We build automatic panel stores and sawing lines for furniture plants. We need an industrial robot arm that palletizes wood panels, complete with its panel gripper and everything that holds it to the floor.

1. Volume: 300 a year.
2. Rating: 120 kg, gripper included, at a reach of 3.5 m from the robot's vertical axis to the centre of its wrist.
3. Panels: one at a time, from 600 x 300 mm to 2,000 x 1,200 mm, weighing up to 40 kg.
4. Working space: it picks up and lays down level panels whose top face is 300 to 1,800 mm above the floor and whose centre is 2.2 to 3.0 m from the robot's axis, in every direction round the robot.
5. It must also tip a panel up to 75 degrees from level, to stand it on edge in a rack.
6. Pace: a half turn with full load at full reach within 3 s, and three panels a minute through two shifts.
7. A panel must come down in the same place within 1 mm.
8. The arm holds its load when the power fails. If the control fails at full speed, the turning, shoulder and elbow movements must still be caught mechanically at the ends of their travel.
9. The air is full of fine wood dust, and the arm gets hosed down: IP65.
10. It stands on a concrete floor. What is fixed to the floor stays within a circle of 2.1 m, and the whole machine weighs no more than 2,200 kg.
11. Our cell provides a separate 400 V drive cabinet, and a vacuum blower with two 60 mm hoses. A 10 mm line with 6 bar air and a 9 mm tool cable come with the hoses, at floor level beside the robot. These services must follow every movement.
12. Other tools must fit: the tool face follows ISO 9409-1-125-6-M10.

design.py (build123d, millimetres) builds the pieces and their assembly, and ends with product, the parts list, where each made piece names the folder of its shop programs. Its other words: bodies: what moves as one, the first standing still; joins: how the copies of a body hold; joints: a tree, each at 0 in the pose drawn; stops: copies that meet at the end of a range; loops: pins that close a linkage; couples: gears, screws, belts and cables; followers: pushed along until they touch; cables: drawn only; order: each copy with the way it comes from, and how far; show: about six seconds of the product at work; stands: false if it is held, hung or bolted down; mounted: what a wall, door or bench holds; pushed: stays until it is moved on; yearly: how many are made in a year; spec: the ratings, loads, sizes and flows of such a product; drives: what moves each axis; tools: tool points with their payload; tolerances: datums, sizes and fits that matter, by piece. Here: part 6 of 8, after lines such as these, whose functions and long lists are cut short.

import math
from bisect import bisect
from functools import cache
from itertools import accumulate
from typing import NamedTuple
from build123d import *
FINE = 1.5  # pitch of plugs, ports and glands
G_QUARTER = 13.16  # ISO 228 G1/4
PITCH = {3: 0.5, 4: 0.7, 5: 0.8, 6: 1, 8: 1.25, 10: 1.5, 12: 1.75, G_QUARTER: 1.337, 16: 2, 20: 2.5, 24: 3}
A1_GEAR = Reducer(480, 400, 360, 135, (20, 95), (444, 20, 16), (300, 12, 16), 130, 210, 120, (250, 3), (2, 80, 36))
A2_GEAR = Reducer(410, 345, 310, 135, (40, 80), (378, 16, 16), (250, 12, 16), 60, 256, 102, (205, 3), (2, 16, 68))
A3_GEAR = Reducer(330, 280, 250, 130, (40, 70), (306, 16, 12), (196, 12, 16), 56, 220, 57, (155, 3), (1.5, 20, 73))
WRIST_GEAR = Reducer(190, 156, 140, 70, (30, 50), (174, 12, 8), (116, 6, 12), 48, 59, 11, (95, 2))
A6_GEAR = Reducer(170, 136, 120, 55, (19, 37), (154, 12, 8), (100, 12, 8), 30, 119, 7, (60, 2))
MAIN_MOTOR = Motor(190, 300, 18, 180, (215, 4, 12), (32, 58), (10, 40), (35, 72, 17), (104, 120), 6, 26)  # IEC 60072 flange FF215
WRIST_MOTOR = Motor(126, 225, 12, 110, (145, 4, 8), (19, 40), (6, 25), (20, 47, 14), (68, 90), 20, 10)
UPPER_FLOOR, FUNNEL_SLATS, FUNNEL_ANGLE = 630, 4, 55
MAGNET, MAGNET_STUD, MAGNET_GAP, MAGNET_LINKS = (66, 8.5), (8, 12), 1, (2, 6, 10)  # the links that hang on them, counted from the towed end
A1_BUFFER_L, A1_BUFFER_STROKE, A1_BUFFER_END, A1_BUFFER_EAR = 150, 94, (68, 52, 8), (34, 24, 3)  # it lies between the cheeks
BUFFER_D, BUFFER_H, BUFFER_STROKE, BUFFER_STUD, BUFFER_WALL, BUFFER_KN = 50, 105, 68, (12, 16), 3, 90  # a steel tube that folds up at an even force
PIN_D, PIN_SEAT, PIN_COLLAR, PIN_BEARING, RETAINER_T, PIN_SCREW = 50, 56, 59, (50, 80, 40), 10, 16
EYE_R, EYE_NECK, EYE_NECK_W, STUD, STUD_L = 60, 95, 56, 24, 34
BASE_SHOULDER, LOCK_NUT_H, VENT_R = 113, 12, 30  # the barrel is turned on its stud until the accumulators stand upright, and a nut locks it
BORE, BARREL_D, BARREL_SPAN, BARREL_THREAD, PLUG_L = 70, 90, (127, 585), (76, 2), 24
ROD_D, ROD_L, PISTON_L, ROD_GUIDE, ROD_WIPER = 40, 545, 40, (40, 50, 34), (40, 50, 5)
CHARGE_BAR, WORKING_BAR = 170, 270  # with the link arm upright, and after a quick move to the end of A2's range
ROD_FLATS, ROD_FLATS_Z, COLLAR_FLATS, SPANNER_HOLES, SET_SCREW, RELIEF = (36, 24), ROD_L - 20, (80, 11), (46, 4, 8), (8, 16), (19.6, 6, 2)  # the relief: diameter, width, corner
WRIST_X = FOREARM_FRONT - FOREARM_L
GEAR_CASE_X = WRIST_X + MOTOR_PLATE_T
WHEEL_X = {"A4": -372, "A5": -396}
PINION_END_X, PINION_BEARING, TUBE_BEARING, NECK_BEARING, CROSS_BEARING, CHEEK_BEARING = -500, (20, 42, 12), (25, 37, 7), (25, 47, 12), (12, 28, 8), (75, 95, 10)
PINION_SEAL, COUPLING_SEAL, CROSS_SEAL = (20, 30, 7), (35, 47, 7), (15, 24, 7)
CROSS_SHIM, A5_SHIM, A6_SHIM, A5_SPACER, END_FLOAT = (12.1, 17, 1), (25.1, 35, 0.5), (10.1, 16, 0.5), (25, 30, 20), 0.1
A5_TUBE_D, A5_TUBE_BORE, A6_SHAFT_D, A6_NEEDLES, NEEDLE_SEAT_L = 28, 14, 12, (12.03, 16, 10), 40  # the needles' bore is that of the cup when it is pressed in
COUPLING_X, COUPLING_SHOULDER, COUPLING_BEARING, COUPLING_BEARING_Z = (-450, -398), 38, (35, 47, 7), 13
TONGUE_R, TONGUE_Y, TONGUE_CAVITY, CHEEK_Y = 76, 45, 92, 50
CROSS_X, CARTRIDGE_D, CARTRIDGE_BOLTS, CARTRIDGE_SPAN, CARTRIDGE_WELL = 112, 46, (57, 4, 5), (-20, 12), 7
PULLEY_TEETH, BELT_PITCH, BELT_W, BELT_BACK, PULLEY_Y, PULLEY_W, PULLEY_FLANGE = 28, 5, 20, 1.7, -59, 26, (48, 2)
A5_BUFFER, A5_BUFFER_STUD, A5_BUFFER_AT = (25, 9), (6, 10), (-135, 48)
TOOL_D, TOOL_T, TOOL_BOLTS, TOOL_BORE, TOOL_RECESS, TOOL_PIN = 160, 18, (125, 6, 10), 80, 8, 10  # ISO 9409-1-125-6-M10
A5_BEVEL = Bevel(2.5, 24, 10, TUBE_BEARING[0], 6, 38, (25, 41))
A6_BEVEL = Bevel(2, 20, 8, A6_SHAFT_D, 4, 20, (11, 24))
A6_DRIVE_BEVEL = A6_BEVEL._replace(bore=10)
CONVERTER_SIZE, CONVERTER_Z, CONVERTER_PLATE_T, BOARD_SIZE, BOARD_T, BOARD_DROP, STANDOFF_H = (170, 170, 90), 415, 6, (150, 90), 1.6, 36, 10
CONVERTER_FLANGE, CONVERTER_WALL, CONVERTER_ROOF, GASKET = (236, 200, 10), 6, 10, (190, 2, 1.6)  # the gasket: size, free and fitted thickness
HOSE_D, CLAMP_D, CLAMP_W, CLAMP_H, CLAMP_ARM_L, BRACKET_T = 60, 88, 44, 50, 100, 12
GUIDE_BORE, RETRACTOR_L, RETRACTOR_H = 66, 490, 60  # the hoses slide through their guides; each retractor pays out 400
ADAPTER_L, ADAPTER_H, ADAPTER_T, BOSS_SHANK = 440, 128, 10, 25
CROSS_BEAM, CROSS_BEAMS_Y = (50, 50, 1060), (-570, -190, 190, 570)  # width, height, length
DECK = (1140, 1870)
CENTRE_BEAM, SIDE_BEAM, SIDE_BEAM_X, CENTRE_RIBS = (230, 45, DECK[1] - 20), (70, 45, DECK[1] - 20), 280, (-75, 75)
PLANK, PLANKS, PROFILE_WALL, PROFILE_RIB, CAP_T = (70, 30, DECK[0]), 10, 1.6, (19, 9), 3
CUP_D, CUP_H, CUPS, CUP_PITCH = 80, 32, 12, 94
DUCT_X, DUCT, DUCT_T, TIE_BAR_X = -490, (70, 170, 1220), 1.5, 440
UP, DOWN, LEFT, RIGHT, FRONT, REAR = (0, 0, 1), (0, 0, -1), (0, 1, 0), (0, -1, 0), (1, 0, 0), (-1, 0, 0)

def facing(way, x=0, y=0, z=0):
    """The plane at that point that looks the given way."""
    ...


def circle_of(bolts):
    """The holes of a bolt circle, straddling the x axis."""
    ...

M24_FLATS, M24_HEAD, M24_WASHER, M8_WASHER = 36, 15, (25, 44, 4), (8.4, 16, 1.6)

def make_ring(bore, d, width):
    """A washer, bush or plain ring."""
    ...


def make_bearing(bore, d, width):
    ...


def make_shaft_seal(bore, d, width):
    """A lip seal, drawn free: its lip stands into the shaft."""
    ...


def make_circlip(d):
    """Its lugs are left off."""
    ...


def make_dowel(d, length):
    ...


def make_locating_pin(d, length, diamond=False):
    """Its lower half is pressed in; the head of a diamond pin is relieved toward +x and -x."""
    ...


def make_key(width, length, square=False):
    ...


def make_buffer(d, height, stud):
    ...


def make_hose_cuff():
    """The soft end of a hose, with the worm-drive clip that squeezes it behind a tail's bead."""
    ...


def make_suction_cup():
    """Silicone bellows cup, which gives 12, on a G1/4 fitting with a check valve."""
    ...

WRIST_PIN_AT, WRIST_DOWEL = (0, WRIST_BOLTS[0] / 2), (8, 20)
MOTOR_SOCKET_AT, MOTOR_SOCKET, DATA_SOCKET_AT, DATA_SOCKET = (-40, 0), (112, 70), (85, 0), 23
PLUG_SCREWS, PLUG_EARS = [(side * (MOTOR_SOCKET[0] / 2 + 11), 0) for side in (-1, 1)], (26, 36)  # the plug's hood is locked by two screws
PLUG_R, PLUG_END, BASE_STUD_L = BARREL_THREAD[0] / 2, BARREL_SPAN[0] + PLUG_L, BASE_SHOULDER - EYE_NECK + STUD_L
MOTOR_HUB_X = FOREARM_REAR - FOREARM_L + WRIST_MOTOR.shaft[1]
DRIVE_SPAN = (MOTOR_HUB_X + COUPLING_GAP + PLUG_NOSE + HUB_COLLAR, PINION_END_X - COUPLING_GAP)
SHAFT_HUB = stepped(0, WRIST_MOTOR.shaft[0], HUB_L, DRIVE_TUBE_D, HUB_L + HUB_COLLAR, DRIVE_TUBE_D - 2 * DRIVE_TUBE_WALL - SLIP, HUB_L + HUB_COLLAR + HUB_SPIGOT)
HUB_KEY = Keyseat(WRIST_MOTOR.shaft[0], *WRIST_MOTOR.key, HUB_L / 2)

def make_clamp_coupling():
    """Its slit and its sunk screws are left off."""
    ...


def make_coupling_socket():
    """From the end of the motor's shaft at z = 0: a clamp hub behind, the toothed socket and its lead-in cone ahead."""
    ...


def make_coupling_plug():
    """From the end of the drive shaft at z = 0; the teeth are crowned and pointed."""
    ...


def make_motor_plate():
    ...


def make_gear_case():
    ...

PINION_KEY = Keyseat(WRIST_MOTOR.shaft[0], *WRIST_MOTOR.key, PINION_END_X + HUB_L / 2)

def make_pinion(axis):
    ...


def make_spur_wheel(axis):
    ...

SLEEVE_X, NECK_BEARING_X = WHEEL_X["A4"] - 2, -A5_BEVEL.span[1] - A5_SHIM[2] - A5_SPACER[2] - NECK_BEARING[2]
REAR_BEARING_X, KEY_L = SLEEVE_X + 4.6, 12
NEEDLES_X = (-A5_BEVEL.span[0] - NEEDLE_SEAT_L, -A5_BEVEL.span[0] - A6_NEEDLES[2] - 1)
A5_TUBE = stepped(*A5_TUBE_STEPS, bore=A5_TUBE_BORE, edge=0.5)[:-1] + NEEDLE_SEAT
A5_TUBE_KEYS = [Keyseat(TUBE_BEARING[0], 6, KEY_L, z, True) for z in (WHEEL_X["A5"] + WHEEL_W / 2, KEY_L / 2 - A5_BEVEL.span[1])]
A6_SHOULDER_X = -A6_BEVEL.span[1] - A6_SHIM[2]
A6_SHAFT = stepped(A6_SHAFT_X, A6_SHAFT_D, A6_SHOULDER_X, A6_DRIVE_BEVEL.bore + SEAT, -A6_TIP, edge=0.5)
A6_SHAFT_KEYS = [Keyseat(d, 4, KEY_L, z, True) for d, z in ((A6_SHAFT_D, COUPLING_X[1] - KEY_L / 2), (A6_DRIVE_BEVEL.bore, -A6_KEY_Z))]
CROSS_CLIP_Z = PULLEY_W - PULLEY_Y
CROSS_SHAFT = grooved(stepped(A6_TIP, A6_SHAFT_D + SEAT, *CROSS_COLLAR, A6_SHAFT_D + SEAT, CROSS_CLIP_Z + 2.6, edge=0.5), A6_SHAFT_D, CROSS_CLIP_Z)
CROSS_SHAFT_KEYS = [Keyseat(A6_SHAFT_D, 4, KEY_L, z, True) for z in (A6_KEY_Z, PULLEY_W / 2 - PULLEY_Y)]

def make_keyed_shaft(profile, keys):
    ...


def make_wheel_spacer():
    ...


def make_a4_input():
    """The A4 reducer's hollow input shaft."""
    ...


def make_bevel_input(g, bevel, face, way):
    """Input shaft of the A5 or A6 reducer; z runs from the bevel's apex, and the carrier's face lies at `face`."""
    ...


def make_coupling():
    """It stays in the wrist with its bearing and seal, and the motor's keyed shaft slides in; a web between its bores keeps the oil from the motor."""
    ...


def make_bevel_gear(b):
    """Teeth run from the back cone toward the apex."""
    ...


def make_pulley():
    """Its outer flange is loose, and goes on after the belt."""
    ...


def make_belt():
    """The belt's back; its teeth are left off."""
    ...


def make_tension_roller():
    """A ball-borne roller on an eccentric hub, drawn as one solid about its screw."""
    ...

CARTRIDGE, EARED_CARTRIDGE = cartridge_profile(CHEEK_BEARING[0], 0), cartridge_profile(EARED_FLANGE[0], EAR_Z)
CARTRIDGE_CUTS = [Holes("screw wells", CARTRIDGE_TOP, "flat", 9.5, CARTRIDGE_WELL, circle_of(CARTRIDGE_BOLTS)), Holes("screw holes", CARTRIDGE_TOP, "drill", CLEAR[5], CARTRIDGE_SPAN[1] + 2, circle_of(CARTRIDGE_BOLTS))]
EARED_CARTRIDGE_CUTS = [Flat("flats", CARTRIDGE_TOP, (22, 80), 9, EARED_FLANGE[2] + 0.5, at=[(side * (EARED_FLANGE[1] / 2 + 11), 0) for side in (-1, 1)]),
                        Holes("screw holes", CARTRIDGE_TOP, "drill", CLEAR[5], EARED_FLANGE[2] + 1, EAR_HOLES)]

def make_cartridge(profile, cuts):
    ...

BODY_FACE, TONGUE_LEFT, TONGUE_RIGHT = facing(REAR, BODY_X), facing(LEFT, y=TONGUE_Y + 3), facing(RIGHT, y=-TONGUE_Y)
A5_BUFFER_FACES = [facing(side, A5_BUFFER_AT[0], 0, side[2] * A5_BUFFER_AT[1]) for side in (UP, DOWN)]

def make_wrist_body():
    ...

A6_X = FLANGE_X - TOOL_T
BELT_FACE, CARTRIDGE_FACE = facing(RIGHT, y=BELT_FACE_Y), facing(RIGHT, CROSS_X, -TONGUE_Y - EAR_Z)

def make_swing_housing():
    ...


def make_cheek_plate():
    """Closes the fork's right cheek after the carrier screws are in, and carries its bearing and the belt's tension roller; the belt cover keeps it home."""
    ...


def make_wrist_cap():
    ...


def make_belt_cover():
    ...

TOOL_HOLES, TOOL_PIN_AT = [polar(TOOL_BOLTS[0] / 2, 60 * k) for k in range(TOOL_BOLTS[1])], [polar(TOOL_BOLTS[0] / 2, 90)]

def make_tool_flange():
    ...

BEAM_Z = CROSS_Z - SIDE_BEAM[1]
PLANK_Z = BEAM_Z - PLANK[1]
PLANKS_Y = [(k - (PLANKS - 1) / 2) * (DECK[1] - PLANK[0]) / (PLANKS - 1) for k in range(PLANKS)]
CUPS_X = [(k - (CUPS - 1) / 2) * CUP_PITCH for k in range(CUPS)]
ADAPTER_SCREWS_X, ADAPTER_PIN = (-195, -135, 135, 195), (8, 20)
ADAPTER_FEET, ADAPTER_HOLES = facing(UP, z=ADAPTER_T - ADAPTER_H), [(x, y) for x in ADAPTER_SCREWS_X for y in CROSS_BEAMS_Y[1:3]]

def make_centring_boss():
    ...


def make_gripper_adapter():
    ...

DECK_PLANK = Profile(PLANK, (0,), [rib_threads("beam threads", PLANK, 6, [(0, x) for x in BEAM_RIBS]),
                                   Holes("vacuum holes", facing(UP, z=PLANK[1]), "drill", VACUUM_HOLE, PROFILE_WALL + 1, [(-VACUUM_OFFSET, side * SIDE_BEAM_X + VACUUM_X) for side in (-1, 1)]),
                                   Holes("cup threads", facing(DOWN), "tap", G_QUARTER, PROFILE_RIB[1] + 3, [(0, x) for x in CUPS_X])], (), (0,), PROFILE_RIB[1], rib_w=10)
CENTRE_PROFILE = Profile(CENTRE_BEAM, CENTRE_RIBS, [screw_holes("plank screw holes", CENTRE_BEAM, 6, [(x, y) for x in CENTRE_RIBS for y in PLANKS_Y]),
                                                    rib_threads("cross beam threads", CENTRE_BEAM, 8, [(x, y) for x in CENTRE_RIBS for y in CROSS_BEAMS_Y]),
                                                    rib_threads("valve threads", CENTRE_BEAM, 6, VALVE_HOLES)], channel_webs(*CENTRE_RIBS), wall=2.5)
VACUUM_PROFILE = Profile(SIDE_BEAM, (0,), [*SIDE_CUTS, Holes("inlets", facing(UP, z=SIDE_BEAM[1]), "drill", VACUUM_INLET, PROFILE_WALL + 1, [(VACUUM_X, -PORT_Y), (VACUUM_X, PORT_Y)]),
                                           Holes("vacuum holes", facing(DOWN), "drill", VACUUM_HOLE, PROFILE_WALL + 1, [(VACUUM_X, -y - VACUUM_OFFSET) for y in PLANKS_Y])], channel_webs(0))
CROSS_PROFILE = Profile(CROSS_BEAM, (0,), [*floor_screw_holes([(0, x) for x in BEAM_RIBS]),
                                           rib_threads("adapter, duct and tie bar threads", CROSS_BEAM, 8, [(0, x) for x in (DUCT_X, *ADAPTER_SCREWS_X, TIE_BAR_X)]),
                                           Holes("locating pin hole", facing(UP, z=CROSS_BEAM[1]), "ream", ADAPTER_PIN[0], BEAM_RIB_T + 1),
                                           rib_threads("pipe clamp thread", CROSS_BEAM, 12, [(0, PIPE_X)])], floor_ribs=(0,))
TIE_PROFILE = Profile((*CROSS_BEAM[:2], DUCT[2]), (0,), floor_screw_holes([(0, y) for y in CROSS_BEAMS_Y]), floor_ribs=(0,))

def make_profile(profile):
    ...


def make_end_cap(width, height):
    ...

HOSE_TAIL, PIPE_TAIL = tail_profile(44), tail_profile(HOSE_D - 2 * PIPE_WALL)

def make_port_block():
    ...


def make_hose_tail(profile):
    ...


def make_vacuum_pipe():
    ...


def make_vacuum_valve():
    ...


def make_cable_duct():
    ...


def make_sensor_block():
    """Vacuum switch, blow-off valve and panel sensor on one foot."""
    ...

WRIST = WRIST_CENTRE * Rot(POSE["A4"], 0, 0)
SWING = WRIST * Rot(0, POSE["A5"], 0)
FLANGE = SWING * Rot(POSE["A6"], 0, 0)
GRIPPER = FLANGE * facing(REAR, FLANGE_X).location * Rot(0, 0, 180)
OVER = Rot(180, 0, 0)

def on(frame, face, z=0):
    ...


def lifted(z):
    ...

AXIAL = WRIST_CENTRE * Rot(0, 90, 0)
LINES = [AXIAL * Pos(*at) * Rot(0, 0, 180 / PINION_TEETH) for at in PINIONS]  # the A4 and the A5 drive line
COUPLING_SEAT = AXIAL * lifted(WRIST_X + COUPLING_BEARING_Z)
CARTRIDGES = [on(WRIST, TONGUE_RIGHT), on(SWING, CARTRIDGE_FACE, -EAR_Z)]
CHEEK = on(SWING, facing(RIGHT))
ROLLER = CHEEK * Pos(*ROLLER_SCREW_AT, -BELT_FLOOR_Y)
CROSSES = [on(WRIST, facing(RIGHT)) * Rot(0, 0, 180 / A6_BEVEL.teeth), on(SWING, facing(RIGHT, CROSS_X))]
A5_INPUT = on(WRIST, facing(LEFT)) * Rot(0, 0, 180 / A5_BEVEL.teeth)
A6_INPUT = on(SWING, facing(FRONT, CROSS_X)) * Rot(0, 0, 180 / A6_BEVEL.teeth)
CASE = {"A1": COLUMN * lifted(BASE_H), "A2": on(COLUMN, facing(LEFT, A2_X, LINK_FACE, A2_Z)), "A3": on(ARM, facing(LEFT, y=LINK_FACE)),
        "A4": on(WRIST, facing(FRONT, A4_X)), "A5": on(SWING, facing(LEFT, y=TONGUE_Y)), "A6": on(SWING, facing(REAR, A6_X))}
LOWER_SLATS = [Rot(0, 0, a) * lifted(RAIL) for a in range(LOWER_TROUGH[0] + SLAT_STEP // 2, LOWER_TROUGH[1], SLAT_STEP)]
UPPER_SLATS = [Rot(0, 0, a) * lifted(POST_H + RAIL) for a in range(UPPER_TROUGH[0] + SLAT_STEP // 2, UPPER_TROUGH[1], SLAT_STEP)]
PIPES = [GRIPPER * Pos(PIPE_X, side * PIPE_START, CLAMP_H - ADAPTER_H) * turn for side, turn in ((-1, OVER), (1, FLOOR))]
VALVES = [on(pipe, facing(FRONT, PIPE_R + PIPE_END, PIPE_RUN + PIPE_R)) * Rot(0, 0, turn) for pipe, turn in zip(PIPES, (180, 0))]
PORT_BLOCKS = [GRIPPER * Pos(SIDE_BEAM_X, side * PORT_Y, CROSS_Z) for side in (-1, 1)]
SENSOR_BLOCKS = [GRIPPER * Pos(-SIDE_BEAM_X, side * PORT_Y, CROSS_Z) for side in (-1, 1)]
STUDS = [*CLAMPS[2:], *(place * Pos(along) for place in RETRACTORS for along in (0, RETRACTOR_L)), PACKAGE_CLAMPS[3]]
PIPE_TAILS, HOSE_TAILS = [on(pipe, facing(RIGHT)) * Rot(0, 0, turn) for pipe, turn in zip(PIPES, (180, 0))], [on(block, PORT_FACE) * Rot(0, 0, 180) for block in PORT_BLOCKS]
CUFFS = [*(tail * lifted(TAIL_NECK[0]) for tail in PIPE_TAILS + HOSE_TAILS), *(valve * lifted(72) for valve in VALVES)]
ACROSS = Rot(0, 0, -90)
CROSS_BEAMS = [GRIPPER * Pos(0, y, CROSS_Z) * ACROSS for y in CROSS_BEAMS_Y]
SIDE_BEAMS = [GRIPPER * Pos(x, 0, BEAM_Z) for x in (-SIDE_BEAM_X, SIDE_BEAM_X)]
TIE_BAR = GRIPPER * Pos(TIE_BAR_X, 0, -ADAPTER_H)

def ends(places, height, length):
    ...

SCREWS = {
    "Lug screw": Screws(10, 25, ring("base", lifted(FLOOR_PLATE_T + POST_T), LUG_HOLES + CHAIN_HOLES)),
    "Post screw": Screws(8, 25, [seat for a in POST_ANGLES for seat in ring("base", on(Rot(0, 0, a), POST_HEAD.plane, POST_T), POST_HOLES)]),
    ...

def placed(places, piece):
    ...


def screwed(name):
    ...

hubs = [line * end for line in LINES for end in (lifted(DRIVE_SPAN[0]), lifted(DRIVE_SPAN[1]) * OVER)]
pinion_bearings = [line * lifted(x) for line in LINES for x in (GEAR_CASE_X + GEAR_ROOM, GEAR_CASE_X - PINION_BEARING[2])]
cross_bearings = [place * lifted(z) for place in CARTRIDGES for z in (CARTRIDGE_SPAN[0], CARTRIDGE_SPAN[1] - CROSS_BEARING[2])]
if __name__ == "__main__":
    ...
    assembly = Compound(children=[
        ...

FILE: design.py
        *placed(hubs, make_keyed_shaft(SHAFT_HUB, [HUB_KEY])),  # Shaft hub
        *placed([hub * HUB_KEY.place() for hub in hubs], make_key(*WRIST_MOTOR.key)),  # Hub key
        *placed([line * lifted(MOTOR_HUB_X) for line in LINES], make_coupling_socket()),  # Plug-in coupling
        *placed([line * lifted(DRIVE_SPAN[0]) for line in LINES], make_coupling_plug()),  # Coupling plug
        *placed([line * lifted(PINION_END_X) for line in LINES], make_clamp_coupling()),  # Clamp coupling

        AXIAL * lifted(WRIST_X) * make_motor_plate(),  # Motor plate-1
        AXIAL * lifted(GEAR_CASE_X) * make_gear_case(),  # Gear case-1
        *placed([AXIAL * Pos(*WRIST_PIN_AT, x) * OVER * ACROSS for x in (GEAR_CASE_X, WRIST_X)], make_locating_pin(*WRIST_DOWEL, diamond=True)),  # Wrist diamond pin
        AXIAL * lifted(WRIST_X + 3) * make_shaft_seal(*COUPLING_SEAL),  # Coupling seal-1
        LINES[0] * make_pinion("A4"),  # A4 pinion-1
        LINES[1] * make_pinion("A5"),  # A5 pinion-1
        *placed([line * PINION_KEY.place() for line in LINES], make_key(*WRIST_MOTOR.key)),  # Pinion key
        *placed(pinion_bearings, make_bearing(*PINION_BEARING)[0]),  # Pinion bearing inner ring
        *placed(pinion_bearings, make_bearing(*PINION_BEARING)[1]),  # Pinion bearing outer ring
        *placed([line * lifted(WRIST_X) for line in LINES], make_shaft_seal(*PINION_SEAL)),  # Pinion seal
        AXIAL * lifted(WHEEL_X["A4"]) * make_spur_wheel("A4"),  # A4 spur wheel-1
        AXIAL * lifted(WHEEL_X["A5"]) * make_spur_wheel("A5"),  # A5 spur wheel-1
        AXIAL * make_a4_input(),  # A4 input shaft-1
        AXIAL * make_keyed_shaft(A5_TUBE, A5_TUBE_KEYS),  # A5 hollow shaft-1
        *placed([AXIAL * seat.place() for seat in A5_TUBE_KEYS], make_key(A5_BEVEL.key, KEY_L, True)),  # Hollow shaft key
        AXIAL * lifted(NECK_BEARING_X) * make_bearing(*NECK_BEARING)[0],  # Neck bearing inner ring-1
        AXIAL * lifted(NECK_BEARING_X) * make_bearing(*NECK_BEARING)[1],  # Neck bearing outer ring-1
        AXIAL * lifted(REAR_BEARING_X) * make_bearing(*TUBE_BEARING)[0],  # Tube bearing inner ring-1
        AXIAL * lifted(REAR_BEARING_X) * make_bearing(*TUBE_BEARING)[1],  # Tube bearing outer ring-1
        *placed([AXIAL * lifted(x) for x in NEEDLES_X], make_ring(*A6_NEEDLES)),  # A6 needle bearing
        AXIAL * make_wheel_spacer(),  # A5 wheel spacer-1
        AXIAL * lifted(REAR_BEARING_X) * OVER * make_circlip(TUBE_BEARING[1]),  # Bore circlip-1
        AXIAL * lifted(NECK_BEARING_X + NECK_BEARING[2]) * make_ring(*A5_SPACER),  # A5 spacer-1
        AXIAL * lifted(-A5_BEVEL.span[1]) * OVER * make_ring(*A5_SHIM),  # A5 shim-1
        AXIAL * lifted(A6_SHOULDER_X) * make_ring(*A6_SHIM),  # A6 shim-1
        AXIAL * make_coupling(),  # A6 coupling-1
        COUPLING_SEAT * make_bearing(*COUPLING_BEARING)[0],  # Coupling bearing inner ring-1
        COUPLING_SEAT * make_bearing(*COUPLING_BEARING)[1],  # Coupling bearing outer ring-1
        COUPLING_SEAT * OVER * make_circlip(COUPLING_BEARING[0]),  # Coupling circlip-1
        COUPLING_SEAT * OVER * make_circlip(COUPLING_BEARING[1]),  # Plate circlip-1
        AXIAL * make_keyed_shaft(A6_SHAFT, A6_SHAFT_KEYS),  # A6 shaft-1

        *placed([AXIAL * seat.place() for seat in A6_SHAFT_KEYS] + [cross * seat.place() for cross in CROSSES for seat in CROSS_SHAFT_KEYS], make_key(A6_BEVEL.key, KEY_L, True)),  # A6 key
        WRIST * make_wrist_body(),  # Wrist body-1
        *placed([on(WRIST, face) for face in A5_BUFFER_FACES], make_buffer(*A5_BUFFER, A5_BUFFER_STUD)),  # A5 buffer
        *placed([AXIAL * OVER, A5_INPUT], make_bevel_gear(A5_BEVEL)),  # A5 bevel gear
        A5_INPUT * make_bevel_input(WRIST_GEAR, A5_BEVEL, TONGUE_Y, 1),  # A5 input shaft-1
        AXIAL * OVER * make_bevel_gear(A6_DRIVE_BEVEL),  # A6 drive bevel gear-1
        *placed([*CROSSES, A6_INPUT], make_bevel_gear(A6_BEVEL)),  # A6 bevel gear
        *placed(CROSSES, make_keyed_shaft(CROSS_SHAFT, CROSS_SHAFT_KEYS)),  # Cross shaft
        CARTRIDGES[0] * make_cartridge(CARTRIDGE, CARTRIDGE_CUTS),  # Bearing cartridge-1
        CARTRIDGES[1] * make_cartridge(EARED_CARTRIDGE, EARED_CARTRIDGE_CUTS),  # Eared cartridge-1
        *placed(cross_bearings, make_bearing(*CROSS_BEARING)[0]),  # Cross bearing inner ring
        *placed(cross_bearings, make_bearing(*CROSS_BEARING)[1]),  # Cross bearing outer ring
        *placed([place * lifted(CARTRIDGE_SPAN[0] + 2 * CROSS_BEARING[2]) * OVER for place in CARTRIDGES], make_shaft_seal(*CROSS_SEAL)),  # Cross seal
        *placed([place * lifted(z) for place in CARTRIDGES for z in (CARTRIDGE_SPAN[0] - CROSS_SHIM[2], CARTRIDGE_SPAN[1], CARTRIDGE_SPAN[1] + CROSS_SHIM[2])], make_ring(*CROSS_SHIM)),  # Cross shim
        *placed([cross * lifted(-PULLEY_Y) for cross in CROSSES], make_pulley()),  # Timing pulley
        *placed([cross * lifted(CROSS_CLIP_Z) * OVER for cross in CROSSES], make_ring(CROSS_SHIM[0], *PULLEY_FLANGE)),  # Pulley flange
        ROLLER * make_tension_roller(),  # Tension roller-1
        *placed([cross * lifted(CROSS_CLIP_Z) for cross in CROSSES], make_circlip(A6_SHAFT_D)),  # Pulley circlip
        on(SWING, facing(RIGHT), (PULLEY_W - BELT_W) / 2 - PULLEY_Y) * make_belt(),  # Timing belt-1
        A6_INPUT * make_bevel_input(A6_GEAR, A6_BEVEL, A6_X - CROSS_X, -1),  # A6 input shaft-1
        SWING * make_swing_housing(),  # Swing housing-1
        CHEEK * make_cheek_plate(),  # Cheek plate-1
        on(WRIST, TONGUE_RIGHT, 1) * make_bearing(*CHEEK_BEARING)[0],  # Cheek bearing inner ring-1
        on(SWING, TONGUE_RIGHT, 1) * make_bearing(*CHEEK_BEARING)[1],  # Cheek bearing outer ring-1
        CASE["A5"] * lifted(WRIST_GEAR.flange[1]) * make_wrist_cap(),  # Wrist cap-1
        on(SWING, BELT_FACE) * make_belt_cover(),  # Belt cover-1
        on(FLANGE, facing(FRONT, A6_X)) * make_tool_flange(),  # Tool flange-1

        GRIPPER * Pos(*TOOL_PIN_AT[0], -ADAPTER_T) * make_dowel(TOOL_PIN, 20),  # Tool pin-1
        GRIPPER * make_gripper_adapter(),  # Gripper adapter-1
        GRIPPER * make_centring_boss(),  # Centring boss-1
        *placed([on(GRIPPER, ADAPTER_FEET) * Pos(*p) for p in ADAPTER_HOLES], make_ring(*M8_WASHER)),  # Adapter washer
        GRIPPER * Pos(0, CROSS_BEAMS_Y[1], -ADAPTER_H) * make_locating_pin(*ADAPTER_PIN),  # Adapter dowel-1
        GRIPPER * Pos(0, CROSS_BEAMS_Y[2], -ADAPTER_H) * ACROSS * make_locating_pin(*ADAPTER_PIN, diamond=True),  # Adapter diamond pin-1
        *placed(CROSS_BEAMS, make_profile(CROSS_PROFILE)),  # Cross beam
        TIE_BAR * make_profile(TIE_PROFILE),  # Tie bar-1
        GRIPPER * lifted(BEAM_Z) * make_profile(CENTRE_PROFILE),  # Centre beam-1
        *placed(SIDE_BEAMS, make_profile(VACUUM_PROFILE)),  # Vacuum beam
        *placed([GRIPPER * Pos(0, y, PLANK_Z) * ACROSS for y in PLANKS_Y], make_profile(DECK_PLANK)),  # Deck plank
        *placed(ends([GRIPPER * lifted(PLANK_Z) * ACROSS], *PLANK[1:]), make_end_cap(DECK[1], PLANK[1])),  # Deck rim
        *placed(ends([GRIPPER * lifted(BEAM_Z)], *CENTRE_BEAM[1:]), make_end_cap(*CENTRE_BEAM[:2])),  # Centre beam cap
        *placed(ends(SIDE_BEAMS, *SIDE_BEAM[1:]), make_end_cap(*SIDE_BEAM[:2])),  # Side beam cap
        *placed(ends(CROSS_BEAMS, *CROSS_BEAM[1:]) + ends([TIE_BAR], *TIE_PROFILE.size[1:]), make_end_cap(*CROSS_BEAM[:2])),  # Cross beam cap
        *placed([GRIPPER * Pos(x, y, PLANK_Z) for y in PLANKS_Y for x in CUPS_X], make_suction_cup()),  # Suction cup
        *placed(PORT_BLOCKS, make_port_block()),  # Port block
        *placed(HOSE_TAILS, make_hose_tail(HOSE_TAIL)),  # Hose tail
        *placed(PIPE_TAILS, make_hose_tail(PIPE_TAIL)),  # Pipe tail
        *placed(CUFFS, make_hose_cuff()),  # Hose cuff
        *placed(SENSOR_BLOCKS, make_sensor_block()),  # Sensor block
        *placed(PIPES, make_vacuum_pipe()),  # Vacuum pipe
        *placed(VALVES, make_vacuum_valve()),  # Vacuum valve
        GRIPPER * Pos(DUCT_X, 0, -ADAPTER_H) * make_cable_duct(),  # Cable duct-1

        *screwed("Lug screw"),  # Lug screw
        *screwed("Post screw"),  # Post screw
        *screwed("A1 case screw"),  # A1 case screw
        *screwed("A1 carrier screw"),  # A1 carrier screw
        *screwed("A2 case screw"),  # A2 case screw
        *screwed("A2 carrier screw"),  # A2 carrier screw
        *screwed("A3 case screw"),  # A3 case screw
        *screwed("A3 carrier screw"),  # A3 carrier screw
        *screwed("Main motor screw"),  # Main motor screw
        *screwed("Wrist motor screw"),  # Wrist motor screw
        *screwed("Wrist screw"),  # Wrist screw
        *screwed("A4 case screw"),  # A4 case screw
        *screwed("A4 carrier screw"),  # A4 carrier screw
        *screwed("A5 case screw"),  # A5 case screw
        *screwed("A5 carrier screw"),  # A5 carrier screw
        *screwed("A6 case screw"),  # A6 case screw
        *screwed("A6 carrier screw"),  # A6 carrier screw
        *screwed("Cartridge screw"),  # Cartridge screw
        *screwed("Belt cover screw"),  # Belt cover screw
        *screwed("Retainer screw"),  # Retainer screw
        *screwed("Gland screw"),  # Gland screw
        *screwed("Earth screw"),  # Earth screw
        *screwed("Link cover screw"),  # Link cover screw
        *screwed("Keeper screw"),  # Keeper screw
        *screwed("Buffer screw"),  # Buffer screw
        *screwed("Plug screw"),  # Plug screw
        *screwed("Cable clamp screw"),  # Cable clamp screw
        *screwed("Motor plate screw"),  # Motor plate screw
        *screwed("Connector box screw"),  # Connector box screw
        *screwed("Socket screw"),  # Socket screw
        *screwed("Converter plate screw"),  # Converter plate screw
        *screwed("Converter cover screw"),  # Converter cover screw
        *screwed("Board screw"),  # Board screw
        *screwed("Tow arm screw"),  # Tow arm screw
        *screwed("Chain screw"),  # Chain screw
        *screwed("Conduit gland screw"),  # Conduit gland screw
        *screwed("Lead clip screw"),  # Lead clip screw
        *screwed("Roller screw"),  # Roller screw
        *screwed("Clamp arm screw"),  # Clamp arm screw
        *screwed("Tray screw"),  # Tray screw
        *screwed("Tray tip screw"),  # Tray tip screw
        *screwed("Distributor screw"),  # Distributor screw
        *screwed("Hood screw"),  # Hood screw
        *screwed("Stay screw"),  # Stay screw
        *screwed("Tool screw"),  # Tool screw
        *screwed("Adapter screw"),  # Adapter screw
        *screwed("Cross beam screw"),  # Cross beam screw
        *screwed("Tie bar screw"),  # Tie bar screw
        *screwed("Plank screw"),  # Plank screw
        *screwed("Block screw"),  # Block screw
        *screwed("Valve screw"),  # Valve screw
        *screwed("Duct screw"),  # Duct screw
    ])


# ================================================================ pieces
ROBOT_PAINT, BLACK_PAINT = "#2b3135 paint", "#17181a paint"
IRON, CAST_ALLOY, S235, S355, C45, CRMO, CASE_STEEL = "ductile iron", "aluminium A356", "mild steel S235", "structural steel S355", "steel C45", "alloy steel 42CrMo4", "case-hardening steel 16MnCr5"
# 42CrMo4 is bought quenched and tempered.
BAR_ALLOY, SHEET_ALLOY, PROFILE_ALLOY = "aluminium 6061-T6", "aluminium 5052-H32", "aluminium 6063-T6"
MADE = [
    (IRON, ROBOT_PAINT, ["Base", "Column", "Link arm", "Wrist body"]),
    (CAST_ALLOY, ROBOT_PAINT, ["Forearm", "Swing housing", "Converter cover"]),
    (S235, ROBOT_PAINT, ["Floor plate", "Pedestal tube", "Top plate", "Elbow cover", "Hatch cover"]),
    (S235, BLACK_PAINT, ["Lower rail", "Upper rail", "Rail lug", "Trough post", "Post head", "Connector box", "Box frame", "Converter plate", "Tow flange", "Tow boom", "Tow arm", "Clamp arm"]),
    (S235, BLACK_PAINT, ["Chain hanger", "Hanger strut"]),
    (S235, "zinc steel", ["Bulkhead"]),
    (BAR_ALLOY, ROBOT_PAINT, ["Motor plate", "Wrist cap", "Belt cover"]),
    ("aluminium 7075-T6", ROBOT_PAINT, ["Gear case"]),
    (BAR_ALLOY, "aluminium", ["Port block", "Hose tail", "Pipe tail", "Centring boss", "Cheek plate"]),
    (BAR_ALLOY, BLACK_PAINT, ["Tray rail"]),
    (SHEET_ALLOY, BLACK_PAINT, ["Hose tray", "Hose hood", "Hose stay", "Gripper adapter", "Cable duct"]),
    (SHEET_ALLOY, "aluminium", ["Deck rim"]),
    (PROFILE_ALLOY, "aluminium", ["Cross beam", "Tie bar", "Centre beam", "Vacuum beam", "Deck plank"]),
    (PROFILE_ALLOY, BLACK_PAINT, ["Vacuum pipe"]),
    ("ABS", "black plastic", ["Centre beam cap", "Side beam cap", "Cross beam cap"]),
    ("rubber EPDM", "black rubber", ["Converter gasket", "Box gasket", "Elbow gasket", "Hatch gasket"]),
    (S355, BLACK_PAINT, ["Cylinder barrel", "Cylinder head", "Rod gland", "Stop keeper", "Trough slat", "Funnel slat"]),
    (S355, "steel", ["Drive tube", "Shaft hub", "A5 wheel spacer"]),
    (C45, BLACK_PAINT, ["Balancer eye"]),
    (CRMO, BLACK_PAINT, ["Cylinder base"]),
    (C45, "zinc steel", ["Pin retainer"]),
    (C45, "steel", ["Bearing cartridge", "Eared cartridge", "Cable tube", "Piston"]),
    ("hardened shaft steel", "steel", ["A6 shaft"]),
    (CRMO, "chrome", ["Piston rod"]),
    (CRMO, "steel", ["Balancer pin", "A5 hollow shaft", "Cross shaft"]),
    (CRMO, "blackened steel", ["Tool flange", "Stop slider"]),
    (CASE_STEEL, "steel", ["A4 pinion", "A5 pinion", "A4 spur wheel", "A5 spur wheel"]),
    ("FR4", "green", ["Resolver board"]),
]


def bought(name, material, finish, grams, *threads):
    return {"bought": name, "material": material, "finish": finish, "grams": round(grams, 1), **({"threads": list(threads)} if threads else {})}


def thread(male, d, start, end, at=(0, 0), pitch=None):
    return {"male": male, "d": d, "pitch": pitch or PITCH[d], "from": [*at, start], "to": [*at, end]}


REDUCER_NAMES = {"A1": "hollow cycloidal reducer 210:1, 5000 N m, with main bearings", "A2": "cycloidal reducer 256:1, 7000 N m, with main bearings", "A3": "cycloidal reducer 220:1, 4900 N m, with main bearings",
                 "Wrist": "hollow cycloidal reducer 59:1, 900 N m, with main bearings", "A6": "cycloidal reducer 119:1, 600 N m, with main bearings"}
MOTOR_NAMES = {"Main": "AC servomotor 400 V 6.7 kW 32 N m, peak 90 N m, 4500 rpm, with 24 V brake 50 N m and resolver", "Wrist": "AC servomotor 400 V 2.8 kW 9 N m, peak 27 N m, 4500 rpm, with 24 V brake 14 N m and resolver"}


def reducer_pieces(name, g):
    shares = {"reducer case": 0.33, "reducer carrier": 0.35, "main bearing inner ring": 0.008, "main bearing outer ring": 0.01, "cycloid disc": 0.1, **({"crankshaft": 0.016} if name in ("A1", "A2", "A3") else {})}
    return {**{f"{name} {part}": bought(REDUCER_NAMES[name], "steel", ROBOT_PAINT if part == "reducer case" else "steel", 1000 * g.kg * share,
                                        *(thread(False, g.out_bolts[2], 0, 1.8 * g.out_bolts[2], at) for at in circle_of(g.out_bolts) if part == "reducer carrier")) for part, share in shares.items()},
            **{f"{name} {part}": bought(REDUCER_NAMES[name], "rubber FKM", "black rubber", g.carrier * share) for part, share in (("reducer seal", 0.2), ("face O-ring", 0.02), ("spigot O-ring", 0.04))}}


def motor_pieces(name, m):
    shares = {"case": (0.26, "aluminium", BLACK_PAINT), "stator": (0.36, "steel", "copper"), "rotor": (0.24, "steel", "steel"), "brake": (0.1, "steel", "zinc steel"), "resolver": (0.02, "steel", "brass"),
              "bearing inner ring": (0.003, "steel", "steel"), "bearing cage": (0.0025, "steel", "brass"), "bearing outer ring": (0.004, "steel", "steel")}
    return {f"{name} motor {part}": bought(MOTOR_NAMES[name], material, finish, 1000 * m.kg * share) for part, (share, material, finish) in shares.items()}


def bearing_pieces(name, entry):
    return {f"{name} bearing {side} ring": entry for side in ("inner", "outer")}


PIECES = {
    **{name: {"folder": name.lower().replace(" ", "_"), "material": material, "finish": finish} for material, finish, names in MADE for name in names},
    **{name: {"bought": f"ISO4762 M{d}x{length}", "finish": "blackened steel"} for name, (d, length, _) in SCREWS.items()},
    **reducer_pieces("A1", A1_GEAR), **reducer_pieces("A2", A2_GEAR), **reducer_pieces("A3", A3_GEAR), **reducer_pieces("Wrist", WRIST_GEAR), **reducer_pieces("A6", A6_GEAR),
    **motor_pieces("Main", MAIN_MOTOR), **motor_pieces("Wrist", WRIST_MOTOR), "Main motor cap screw": bought(MOTOR_NAMES["Main"], "steel", "zinc steel", 5),
    **{name: bought(REDUCER_NAMES[unit], "steel", "steel", grams) for name, unit, grams in (("A1 centre gear", "A1", 11700), ("A1 input gear", "A1", 650), ("A2 input gear", "A2", 550), ("A3 input gear", "A3", 830),
                                                                                           ("A4 input shaft", "Wrist", 1200), ("A5 input shaft", "Wrist", 1100), ("A6 input shaft", "A6", 300))},
    **bearing_pieces("Pinion", {"bought": "BEARING 6004"}), **bearing_pieces("Neck", {"bought": "BEARING 6005"}), **bearing_pieces("Tube", {"bought": "BEARING 6805"}), **bearing_pieces("Cross", {"bought": "BEARING 6001"}),
    **{f"Eye bearing {side} ring": bought("sealed double-row cylindrical roller bearing 50 x 80 x 40", "steel", "steel", grams) for side, grams in (("inner", 220), ("outer", 540))},
    **bearing_pieces("Cheek", bought("sealed deep groove ball bearing 6815-2RS, 75 x 95 x 10", "steel", "steel", 75)),
    **bearing_pieces("Centre", bought("deep groove ball bearing 61824, 120 x 150 x 16", "steel", "steel", 280)),
    **bearing_pieces("Coupling", bought("deep groove ball bearing 61807, 35 x 47 x 7", "steel", "steel", 15)),
    "Floor anchor": bought("bonded anchor bolt M20 with nut and washer", "steel", "zinc steel", 200),
    "Post anchor": bought("short bonded anchor bolt M20 with nut and washer", "steel", "zinc steel", 160),
    **{name: bought("rotary energy chain 240 x 80, bend radius 290, with end brackets and three steel cross bars", material, finish, grams) for name, material, finish, grams in (
        ("Rotary energy chain", "PA6-GF30", "#232325 plastic", 11700), ("Chain end link", "steel", BLACK_PAINT, 2800))},
    "Chain magnet": bought("rubber-coated pot magnet {} x {}, neodymium, 250 N, on an M{} stud".format(*MAGNET, MAGNET_STUD[0]), "steel", "black rubber", 110, thread(True, MAGNET_STUD[0], 0, -MAGNET_STUD[1])),
    "Locating pin": bought("hardened round locating pin 20 x 40", "steel", "steel", 98), "Diamond pin": bought("hardened diamond locating pin 20 x 40", "steel", "steel", 82),
    "Adapter dowel": bought("hardened round locating pin 8 x 20", "steel", "steel", 8),
    **dict.fromkeys(("Wrist diamond pin", "Adapter diamond pin"), bought("hardened diamond locating pin 8 x 20", "steel", "steel", 7)),
    "Foot washer": {"bought": "ISO7089 M24"}, "Foot bolt": {"bought": "ISO4017 M24x90"}, "Cylinder lock nut": {"bought": "ISO4035 M24"}, "Chain nut": {"bought": "ISO4032 M12"},
    "Post nut": {"bought": "ISO4032 M8"}, "Tool pin": {"bought": "ISO2338 10x20"}, "Adapter washer": {"bought": "ISO7089 M8"}, "Stud set screw": {"bought": "ISO4026 M{}x{}".format(*SET_SCREW)},
    **{name: bought("keyed heavy-duty panel connector with a screw-locked side-entry hood, 3 x (3 + PE) 690 V 70 A, 3 x (3 + PE) 690 V 40 A and 6 brake pairs", "aluminium", "aluminium", grams, *threads)
       for name, grams, threads in (("Motor socket", 600, [thread(False, 6, PLUG_EARS[0], 4, at) for at in PLUG_SCREWS]), ("Motor plug", 900, []))},
    **{name: bought("keyed panel connector M23 with angled plug and coupling nut, 12 pins, 24 V 2 A and data", "brass", "nickel", grams, thread(male, DATA_SOCKET, *span, pitch=1))
       for name, grams, male, span in (("Data socket", 80, True, (28, 10)), ("Data plug", 130, False, (12, 28)))},
    "Input seal": bought("rotary shaft seal 45 x 62 x 8, type A, FKM", "rubber FKM", "black rubber", 18),
    "Cable tube seal": bought("rotary shaft seal 110 x 130 x 12, type AS with dust lip, FKM", "rubber FKM", "black rubber", 70),
    "Coupling seal": bought("rotary shaft seal 35 x 47 x 7, type A, FKM", "rubber FKM", "black rubber", 9),
    "Pinion seal": bought("rotary shaft seal 20 x 30 x 7, type A, FKM", "rubber FKM", "black rubber", 5),
    "Cross seal": bought("rotary shaft seal 15 x 24 x 7, type A, FKM", "rubber FKM", "black rubber", 3),
    "Rod seal": bought("hydraulic rod seal 40 x 50 x 7, fabric-backed NBR with back-up ring, 400 bar", "rubber NBR", "black rubber", 6),
    "Piston O-ring": {"bought": "ORING 19x4"},
    "Rod wiper": bought("press-in rod wiper 40 x 50 x 5, NBR", "rubber NBR", "black rubber", 5),
    "Piston guide ring": {**bought("piston guide strip 10 x 1.5, cut for a 70 bore, bronze-filled PTFE", "PTFE", "bronze", 10), "flexible": True},
    "Breather": bought("sintered breather filter M5", "bronze", "bronze", 3, thread(True, 5, 0, -5)),
    "Piston seal": bought("hydraulic piston seal 70 x 60 x 5, NBR with back-up rings, 400 bar", "rubber NBR", "black rubber", 6),
    "Oil plug": bought("magnetic screw plug M16 x 1.5 with sealing ring", "steel", "zinc steel", 25, thread(True, 16, 0, -12, pitch=FINE)),
    "Level plug": bought("socket pipe plug M16 x 1.5, DIN 906", "steel", "zinc steel", 12, thread(True, 16, 0, -10, pitch=FINE)),
    "Bursting disc plug": bought("screw plug M12 x 1.5 with sealing ring, filling valve and bursting disc, 350 bar", "steel", "zinc steel", 15, thread(True, 12, 0, -12, pitch=FINE)),
    "Zero gauge": bought("mastering pin guide 8 on an M16 x 1.5 stud, with lock nut", "steel", "zinc steel", 250, thread(True, 16, 0, -12, pitch=FINE)),
    "Standoff": bought("hexagon standoff M3 x 10, male and female", "brass", "nickel", 2, thread(True, 3, 0, -CONVERTER_PLATE_T), thread(False, 3, STANDOFF_H, STANDOFF_H - 7)),
    "Rod guide bush": bought("self-lubricating bronze bush 40 x 50 x 34, with graphite plugs", "bronze", "bronze", 210),
    "A6 needle bearing": bought("drawn cup needle bearing HK1210, 12 x 16 x 10", "hardened steel", "steel", 4.6),
    "Accumulator": bought(f"diaphragm accumulator 350 bar, 2 l, nitrogen charged to {CHARGE_BAR}, with sealing ring", "steel", BLACK_PAINT, 9200, thread(True, STUD, 0, -20, pitch=FINE)),
    "Pressure gauge": bought("pressure gauge 40, 0 to 400 bar, M12 x 1.5 with sealing ring", "steel", "black plastic", 90, thread(True, 12, 0, -12, pitch=FINE)),
    "Buffer": bought(f"crash buffer {BUFFER_D} x {BUFFER_H}, energy absorber {BUFFER_KN * BUFFER_STROKE} J, {BUFFER_KN} kN over {BUFFER_STROKE} mm: steel crush tube with a polyurethane face, on an M{BUFFER_STUD[0]} stud",
                     "steel", "zinc steel", 520, thread(True, BUFFER_STUD[0], 0, -BUFFER_STUD[1])),
    "A1 buffer": bought(f"double-acting crash buffer {BUFFER_D} x {A1_BUFFER_L}, energy absorber {BUFFER_KN * A1_BUFFER_STROKE} J, {BUFFER_KN} kN over {A1_BUFFER_STROKE} mm: steel crush tube with polyurethane faces, for two M6",
                        "steel", BLACK_PAINT, 870),
    "A5 buffer": bought("stop buffer {} x {}, polyurethane on a steel plate with an M{} stud".format(*A5_BUFFER, A5_BUFFER_STUD[0]), "TPU", "#b9bcbf plastic", 12, thread(True, A5_BUFFER_STUD[0], 0, -A5_BUFFER_STUD[1])),
    "Grommet": bought("split sealing grommet 70 for eight cables, in 3 mm sheet, IP65", "rubber NBR", "black rubber", 45),
    "Resolver grommet": bought("split grommet 44 for six cables, in 6 mm plate", "rubber NBR", "black rubber", 25),
    **{name: bought(f"flanged swivel {kind} for conduit 60, IP66, with flange seal, and sealing and strain relief insert for nine cables", "PA6", "black plastic", grams)
       for name, kind, grams in (("Conduit gland", "45 degree elbow gland", 250), ("Conduit elbow", "elbow gland", 290))},
    "Tube bush": bought("push-in beaded cable bush for a 100 bore", "PA6", "black plastic", 85),
    "Base cable clamp": bought("split strain relief block for eight cables in a row, for two M6", "PA6", "black plastic", 145),
    "Column cable clamp": bought("split strain relief plate for eight cables and conduit 56, for two M6", "PA6", "black plastic", 280),
    "Lead clip": bought("twin cable clamp for 11 and 7, with a centre hole for M6", "PA6", "black plastic", 18),
    "A6 cable bush": bought("split push-in cable bush 70 for two cables", "rubber NBR", "black rubber", 60),
    "Cable gland": bought("cable gland M16 x 1.5, for 5 to 10 mm cable", "brass", "nickel", 30, thread(True, 16, 0, -8, pitch=FINE)),
    "Box vent": bought("pressure equalising plug M16 x 1.5 with membrane and sealing ring, IP68", "brass", "nickel", 22, thread(True, 16, 0, -CONVERTER_WALL, pitch=FINE)),
    "Cable cleat": bought("split cable cleat for three cables, rubber-lined, on a weld plate", "steel", "zinc steel", 260),
    "Earth lug": bought("earth cable lug M6, 10 mm2", "copper", "tin", 6),
    "Clamp nut": {"bought": "ISO4035 M12"}, "Socket nut": {"bought": "CLINCH M4"}, "Hood nut": {"bought": "CLINCH M5"}, "Cover nut": {"bought": "CLINCH M5"},
    "Package clamp": bought("split clamp for hoses 60 and 44 and two lines, on an M12 stud", "PA6-GF30", "black plastic", 320, thread(True, 12, 0, -BRACKET_T)),
    "Hose clamp": bought("split hose clamp 60 on an M12 stud", "PA6-GF30", "black plastic", 220, thread(True, 12, 0, -BRACKET_T)),
    "Hose guide": bought("split sliding guide for hose 60 on an M12 stud", "PA6-GF30", "black plastic", 200, thread(True, 12, 0, -BRACKET_T)),
    "Hose retractor": bought("spring retractor for hose 60, stroke 400, 40 to 110 N, on two M12 studs", "aluminium", "black plastic", 1300, *(thread(True, 12, 0, -BRACKET_T, (x, 0)) for x in (0, RETRACTOR_L))),
    "Hose cuff": bought("cuff for hose 60, with worm-drive clip", "rubber NBR", "black rubber", 55),
    "Valve island": bought("valve island, six 24 V 1 W solenoid valves, 6 bar", "aluminium", "grey plastic", 1500, *(thread(False, 6, 0, 14, (x, 0)) for x in (-60, 60))),
    "Hose distributor": bought("hose block with vacuum sockets 44 and 60 and a strain relief for four lines", "PA6", "black plastic", 1400),
    **dict.fromkeys(("Pinion key", "Hub key"), bought("parallel key DIN6885 A 6 x 6 x 25", C45, "steel", 7)),
    "Hollow shaft key": bought("parallel key DIN6885 B 6 x 6 x 12", C45, "steel", 3.4),
    "A6 key": bought("parallel key DIN6885 B 4 x 4 x 12", C45, "steel", 1.5),
    **{name: {**bought(size, "spring steel", "blackened steel", grams), "flexible": True} for name, size, grams in (
        ("Pulley circlip", "circlip for a 12 shaft, DIN 471", 0.5), ("Bore circlip", "circlip for a 37 bore, DIN 472", 4),
        ("Coupling circlip", "circlip for a 35 shaft, DIN 471", 4), ("Plate circlip", "circlip for a 47 bore, DIN 472", 7))},
    "A5 shim": bought("shim ring 25 x 35 x 0.5, steel, DIN 988", "steel", "steel", 2),
    "Cross shim": bought("ground spacer ring 12 x 17 x 1", "steel", "steel", 1),
    "A6 shim": bought("shim ring 10 x 16 x 0.5, steel, DIN 988", "steel", "steel", 0.5),
    "A5 spacer": bought("hardened inner ring IR 25 x 30 x 20", "hardened steel", "steel", 34),
    "Clamp coupling": bought("rigid steel clamp coupling 40 x 62, 150 N m, keyed bores 19", "steel", "blackened steel", 440),
    **{name: bought("plug-in curved-tooth coupling 40, hardened steel, greased, 60 N m, 6000 rpm, keyed bores 19, the socket with a clamp hub", "hardened steel", "steel", grams) for name, grams in (("Plug-in coupling", 370), ("Coupling plug", 240))},
    "A6 coupling": bought("push-on motor sleeve coupling 19 F7 to 12 P7, closed, keyed and hardened, with a ground journal 35 and circlip groove", "steel", "steel", 320),
    "Tension roller": bought("belt tension roller 36 x 22 on sealed ball bearings, eccentric 3, for M6", "steel", "steel", 140),
    "A5 bevel gear": bought("hardened and lapped mitre gear, module 2.5, 24 teeth", "hardened steel", "steel", 170),
    "A6 bevel gear": bought("hardened and lapped mitre gear, module 2, 20 teeth", "hardened steel", "steel", 55),
    "A6 drive bevel gear": bought("hardened and lapped mitre gear, module 2, 20 teeth, bore 10", "hardened steel", "steel", 58),
    **{name: bought("timing pulley 5M, 28 teeth, 20 mm belt, bore 12, keyway, one flange loose", "steel", "steel", grams) for name, grams in (("Timing pulley", 235), ("Pulley flange", 26))},
    "Timing belt": {**bought("timing belt 5M, 5 mm pitch, 20 wide, endless, 370 long, carbon cords", "rubber", "black rubber", 28), "flexible": True},
    "Suction cup": bought("bellows suction cup 80 mm, 1.5 folds, silicone, with check valve, G1/4 male, 170 N", "silicone", "white plastic", 55, thread(True, G_QUARTER, 0, 9)),
    "Sensor block": bought("block with vacuum switch, blow-off valve and panel sensor, 24 V 3 W", "aluminium", "aluminium", 1200),
    "Vacuum valve": bought("vacuum valve DN 40 with push-in socket 60, pilot solenoid 24 V 5 W", "aluminium", BLACK_PAINT, 1300),
}
PIECES["Cylinder base"]["threads"] = [thread(True, STUD, EYE_NECK - STUD_L, BASE_SHOULDER - 6), thread(True, BARREL_THREAD[0], BARREL_SPAN[0] + 5, PLUG_END, pitch=BARREL_THREAD[1])]
PIECES["Cylinder barrel"]["threads"] = [thread(False, BARREL_THREAD[0], BARREL_SPAN[0], PLUG_END + 2, pitch=BARREL_THREAD[1])]
PIECES["Piston rod"]["threads"] = [thread(True, STUD, -STUD_L, -6), thread(True, STUD, ROD_L + 6, ROD_L + STUD_L)]
PIECES["Piston"]["threads"] = [thread(False, STUD, 0, PISTON_L)]
PIECES["Balancer eye"]["threads"] = [{**thread(False, STUD, 0, 0), "from": [EYE_NECK, 0, PIN_BEARING[2] / 2], "to": [EYE_NECK - STUD_L - 5, 0, PIN_BEARING[2] / 2]}]

# ================================================================ bodies
def c(*names, n=(1,)):
    """The copies of these pieces with the numbers n, or the first n of them."""
    return [f"{name}-{k}" for name in names for k in (range(1, n + 1) if isinstance(n, int) else n)]


def screws_of(body_name):
    return [f"{name}-{k + 1}" for name, screws in SCREWS.items() for k, (owner, _) in enumerate(screws.places) if owner == body_name]


def case_side(name, k=1):
    return c(f"{name} reducer case", f"{name} reducer seal", f"{name} spigot O-ring", n=[k]) + c(f"{name} main bearing outer ring", n=[2 * k - 1, 2 * k])


def carrier_side(name, k=1):
    return c(f"{name} reducer carrier", f"{name} face O-ring", n=[k]) + c(f"{name} main bearing inner ring", f"{name} cycloid disc", n=[2 * k - 1, 2 * k]) + c(f"{name} crankshaft", n=3 * (f"{name} crankshaft" in PIECES))


def stator_side(name, k):
    pairs = [piece for part in ("bearing outer ring", "bearing cage", "cap screw") if (piece := f"{name} motor {part}") in PIECES]
    return c(*(f"{name} motor {part}" for part in ("case", "stator", "brake", "resolver")), n=[k]) + c(*pairs, n=[2 * k - 1, 2 * k])


def rotor_side(name, k):
    return c(f"{name} motor rotor", n=[k]) + c(f"{name} motor bearing inner ring", n=[2 * k - 1, 2 * k])


def drive_line(axis, k):
    return rotor_side("Wrist", k) + c(f"{axis} pinion") + c("Drive tube", "Clamp coupling", "Plug-in coupling", "Coupling plug", "Pinion key", n=[k]) + c("Shaft hub", "Hub key", "Pinion bearing inner ring", n=[2 * k - 1, 2 * k])


def cross_shaft(k):
    return (c("Cross shaft", "Timing pulley", "Pulley flange", "Pulley circlip", n=[k]) + c("A6 bevel gear", n=[k]) + c("A6 key", n=[2 * k + 1, 2 * k + 2]) + c("Cross bearing inner ring", n=[2 * k - 1, 2 * k])
            + c("Cross shim", n=range(3 * k - 2, 3 * k + 1)))


CAGES = c("Wrist motor bearing cage", n=[3, 4, 5, 6])
BODIES = {
    "base": c("Floor plate", "Base"),
    "stop slider": c("Stop slider"),
    "column": c("Column", "Cable tube seal", "Zero gauge", "Level plug", "Converter plate", "Converter cover", "Converter gasket", "Cable gland", "Resolver grommet", "Conduit elbow", "Resolver board", "Package clamp")
    + c("Tow flange", "Tow boom", "Tow arm", "Hanger strut", "Chain hanger", "Column cable clamp", "A1 buffer") + c("Chain magnet", n=len(MAGNET_LINKS)) + ["Centre bearing outer ring-2"]
    + c("Chain end link", "Balancer pin", "Pin retainer", "Eye bearing inner ring") + c("Oil plug", "Input seal", "Buffer", "Chain nut", "Box vent", n=2) + c("Standoff", n=4) + case_side("A1") + case_side("A2") + stator_side("Main", 1) + stator_side("Main", 2) + screws_of("column"),
    "link arm": c("Link arm", "Elbow cover", "Hatch cover", "Elbow gasket", "Hatch gasket") + c("Cover nut", n=8) + c("Clamp arm", "Conduit gland", n=2) + c("Package clamp", "Earth lug", n=[2, 3]) + ["Oil plug-5"]
    + c("Balancer pin", "Pin retainer", "Eye bearing inner ring", n=[2]) + carrier_side("A2") + carrier_side("A3") + screws_of("link arm"),
    "forearm": c("Forearm", "Hose tray", "Hose hood", "Hose stay", "Valve island", "Hose distributor", "Motor plate", "Gear case", "Coupling seal", "Coupling bearing outer ring", "Plate circlip", "Lead clip") + c("Tray rail", "Wrist diamond pin", "Pinion seal", n=2)
    + ["Input seal-3", "A6 cable bush-1", "Earth lug-4", "Package clamp-4"] + c("Oil plug", n=[6, 7, 8]) + c("Hood nut", n=6) + c("Hose clamp", "Buffer", n=[3, 4]) + c("Hose guide", "Hose retractor", n=3) + c("Clamp nut", n=len(STUDS)) + c("Pinion bearing outer ring", n=4)
    + case_side("A3") + carrier_side("Wrist") + stator_side("Main", 3) + [copy for k in (1, 2, 3) for copy in stator_side("Wrist", k) if copy not in CAGES] + screws_of("forearm"),
    "wrist": c("Wrist body", "Bearing cartridge", "Cross seal", "Neck bearing outer ring", "Cheek bearing inner ring") + c("Cross bearing outer ring", "A5 buffer", n=2) + case_side("Wrist") + carrier_side("Wrist", 2) + screws_of("wrist"),
    "swing": c("Swing housing", "Cheek plate", "Cheek bearing outer ring", "Eared cartridge", "Wrist cap", "Belt cover", "Timing belt", "Tension roller") + ["Cross seal-2", "Oil plug-3"]
    + c("Cross bearing outer ring", n=[3, 4]) + case_side("Wrist", 2) + case_side("A6") + screws_of("swing"),
    "gripper": c("Tool flange", "Tool pin", "Gripper adapter", "Centring boss", "Adapter dowel", "Adapter diamond pin", "Tie bar", "Centre beam", "Cable duct") + c("Adapter washer", n=len(ADAPTER_HOLES)) + c("Hose cuff", n=len(CUFFS))
    + c("Cross beam", "Side beam cap", n=4) + c("Deck plank", n=PLANKS) + c("Cross beam cap", n=10)
    + c("Vacuum beam", "Deck rim", "Centre beam cap", "Port block", "Hose tail", "Pipe tail", "Hose clamp", "Sensor block", "Vacuum pipe", "Vacuum valve", n=2) + c("Suction cup", n=PLANKS * CUPS) + carrier_side("A6") + screws_of("gripper"),
    "balancer cylinder": c("Cylinder barrel", "Cylinder base", "Cylinder head", "Balancer eye", "Eye bearing outer ring", "Rod guide bush", "Rod seal", "Rod gland", "Pressure gauge", "Bursting disc plug")
    + c("Cylinder lock nut", "Breather", "Rod wiper", "Stud set screw") + c("Accumulator", n=2) + screws_of("balancer cylinder"),
    "balancer rod": c("Piston rod", "Piston", "Piston seal", "Piston guide ring", "Piston O-ring") + c("Balancer eye", "Eye bearing outer ring", n=[2]) + c("Stud set screw", n=[2, 3]),
    "A1 centre gear": c("A1 centre gear") + c("Centre bearing inner ring", n=2),
    **{f"A{k} rotor": rotor_side("Main", k) + c(f"A{k} input gear") for k in (1, 2, 3)},
    "A4 rotor": drive_line("A4", 1),
    "A4 input": c("A4 input shaft", "A4 spur wheel", "Bore circlip", "Tube bearing outer ring"),
    "A5 rotor with A4": CAGES[:2],
    "A5 rotor": drive_line("A5", 2),
    "A5 hollow shaft": c("A5 hollow shaft", "A5 spur wheel", "A5 bevel gear", "A5 shim", "A5 spacer", "A5 wheel spacer", "Neck bearing inner ring", "Tube bearing inner ring") + c("Hollow shaft key", "A6 needle bearing", n=2),
    "A5 input": ["A5 input shaft-1", "A5 bevel gear-2"],
    "A6 rotor with A4": CAGES[2:],
    "A6 rotor": rotor_side("Wrist", 3) + c("A6 coupling", "Coupling bearing inner ring", "Coupling circlip", "A6 shaft", "A6 shim", "A6 drive bevel gear") + c("A6 key", n=2),
    "A6 inner cross shaft": cross_shaft(1),
    "A6 outer cross shaft": cross_shaft(2),
    "A6 input": ["A6 input shaft-1", "A6 bevel gear-3"],
}


def joined(how, these, those):
    """Joins each of these to the copy at the same place among those, or to the only one."""
    return [[a, b, how] for a, b in zip(these, those * len(these) if len(those) == 1 else those)]


LOWER_SLAT_COPIES = c("Trough slat", n=len(LOWER_SLATS))
UPPER_SLAT_COPIES = c("Trough slat", n=len(LOWER_SLATS + UPPER_SLATS) - FUNNEL_SLATS)[len(LOWER_SLATS):] + c("Funnel slat", n=FUNNEL_SLATS)
JOINS = [
    # MAG fillet welds; the cylinder, the connector box and the drive shafts are TIG welded
    *joined("weld", c("Floor plate", "Top plate"), c("Pedestal tube")), *joined("weld", LOWER_SLAT_COPIES + c("Rail lug", n=3), c("Lower rail")), *joined("weld", UPPER_SLAT_COPIES + c("Post head", n=3), c("Upper rail")),
    *joined("weld", c("Cylinder barrel", "Connector box"), c("Cylinder head", "Box frame")), *joined("weld", c("Shaft hub", n=4), c("Drive tube", n=[1, 1, 2, 2])),
    *joined("weld", c("Tow flange", "Tow arm", "Hanger strut"), c("Tow boom")), *joined("weld", c("Chain hanger"), c("Hanger strut")), *joined("weld", c("Cable cleat", n=2), c("Pedestal tube")),
    # Pins and gears are pressed home with retaining compound; the cheek plate goes in with fitting paste, and is drawn by its two puller threads.
    # Bought seals, bushes and clinch nuts come with their own oversize and are drawn to their seats' size
    *joined("press", c("Locating pin", "Diamond pin"), c("Top plate")), *joined("press", c("Cable tube seal", "Balancer pin") + c("Input seal", n=2), c("Column")),
    *joined("press", ["Input seal-3", "Balancer pin-2", "Tool pin-1", "Cheek plate-1"], c("Forearm", "Link arm", "Tool flange", "Swing housing")), *joined("press", c("Tube bush", n=2), c("Base", "Cable tube")),
    *joined("press", c("Centre bearing inner ring", n=2), c("A1 centre gear")), *joined("press", c("Coupling plug", n=2), c("Shaft hub", n=[1, 3])),
    *joined("press", c("Cheek bearing outer ring", "Rod wiper", "Centring boss", "Adapter dowel", "Adapter diamond pin"), c("Cheek plate", "Rod gland", "Gripper adapter") + c("Cross beam", n=[2, 3])),
    *joined("press", c("A1 input gear", "A2 input gear", "A3 input gear"), c("Main motor rotor", n=3)),  # keyed, and drawn on by a centre screw that comes with the gear
    *joined("press", c("Eye bearing outer ring", n=2), c("Balancer eye", n=2)), *joined("press", c("Rod guide bush", "Rod seal"), c("Cylinder head")),
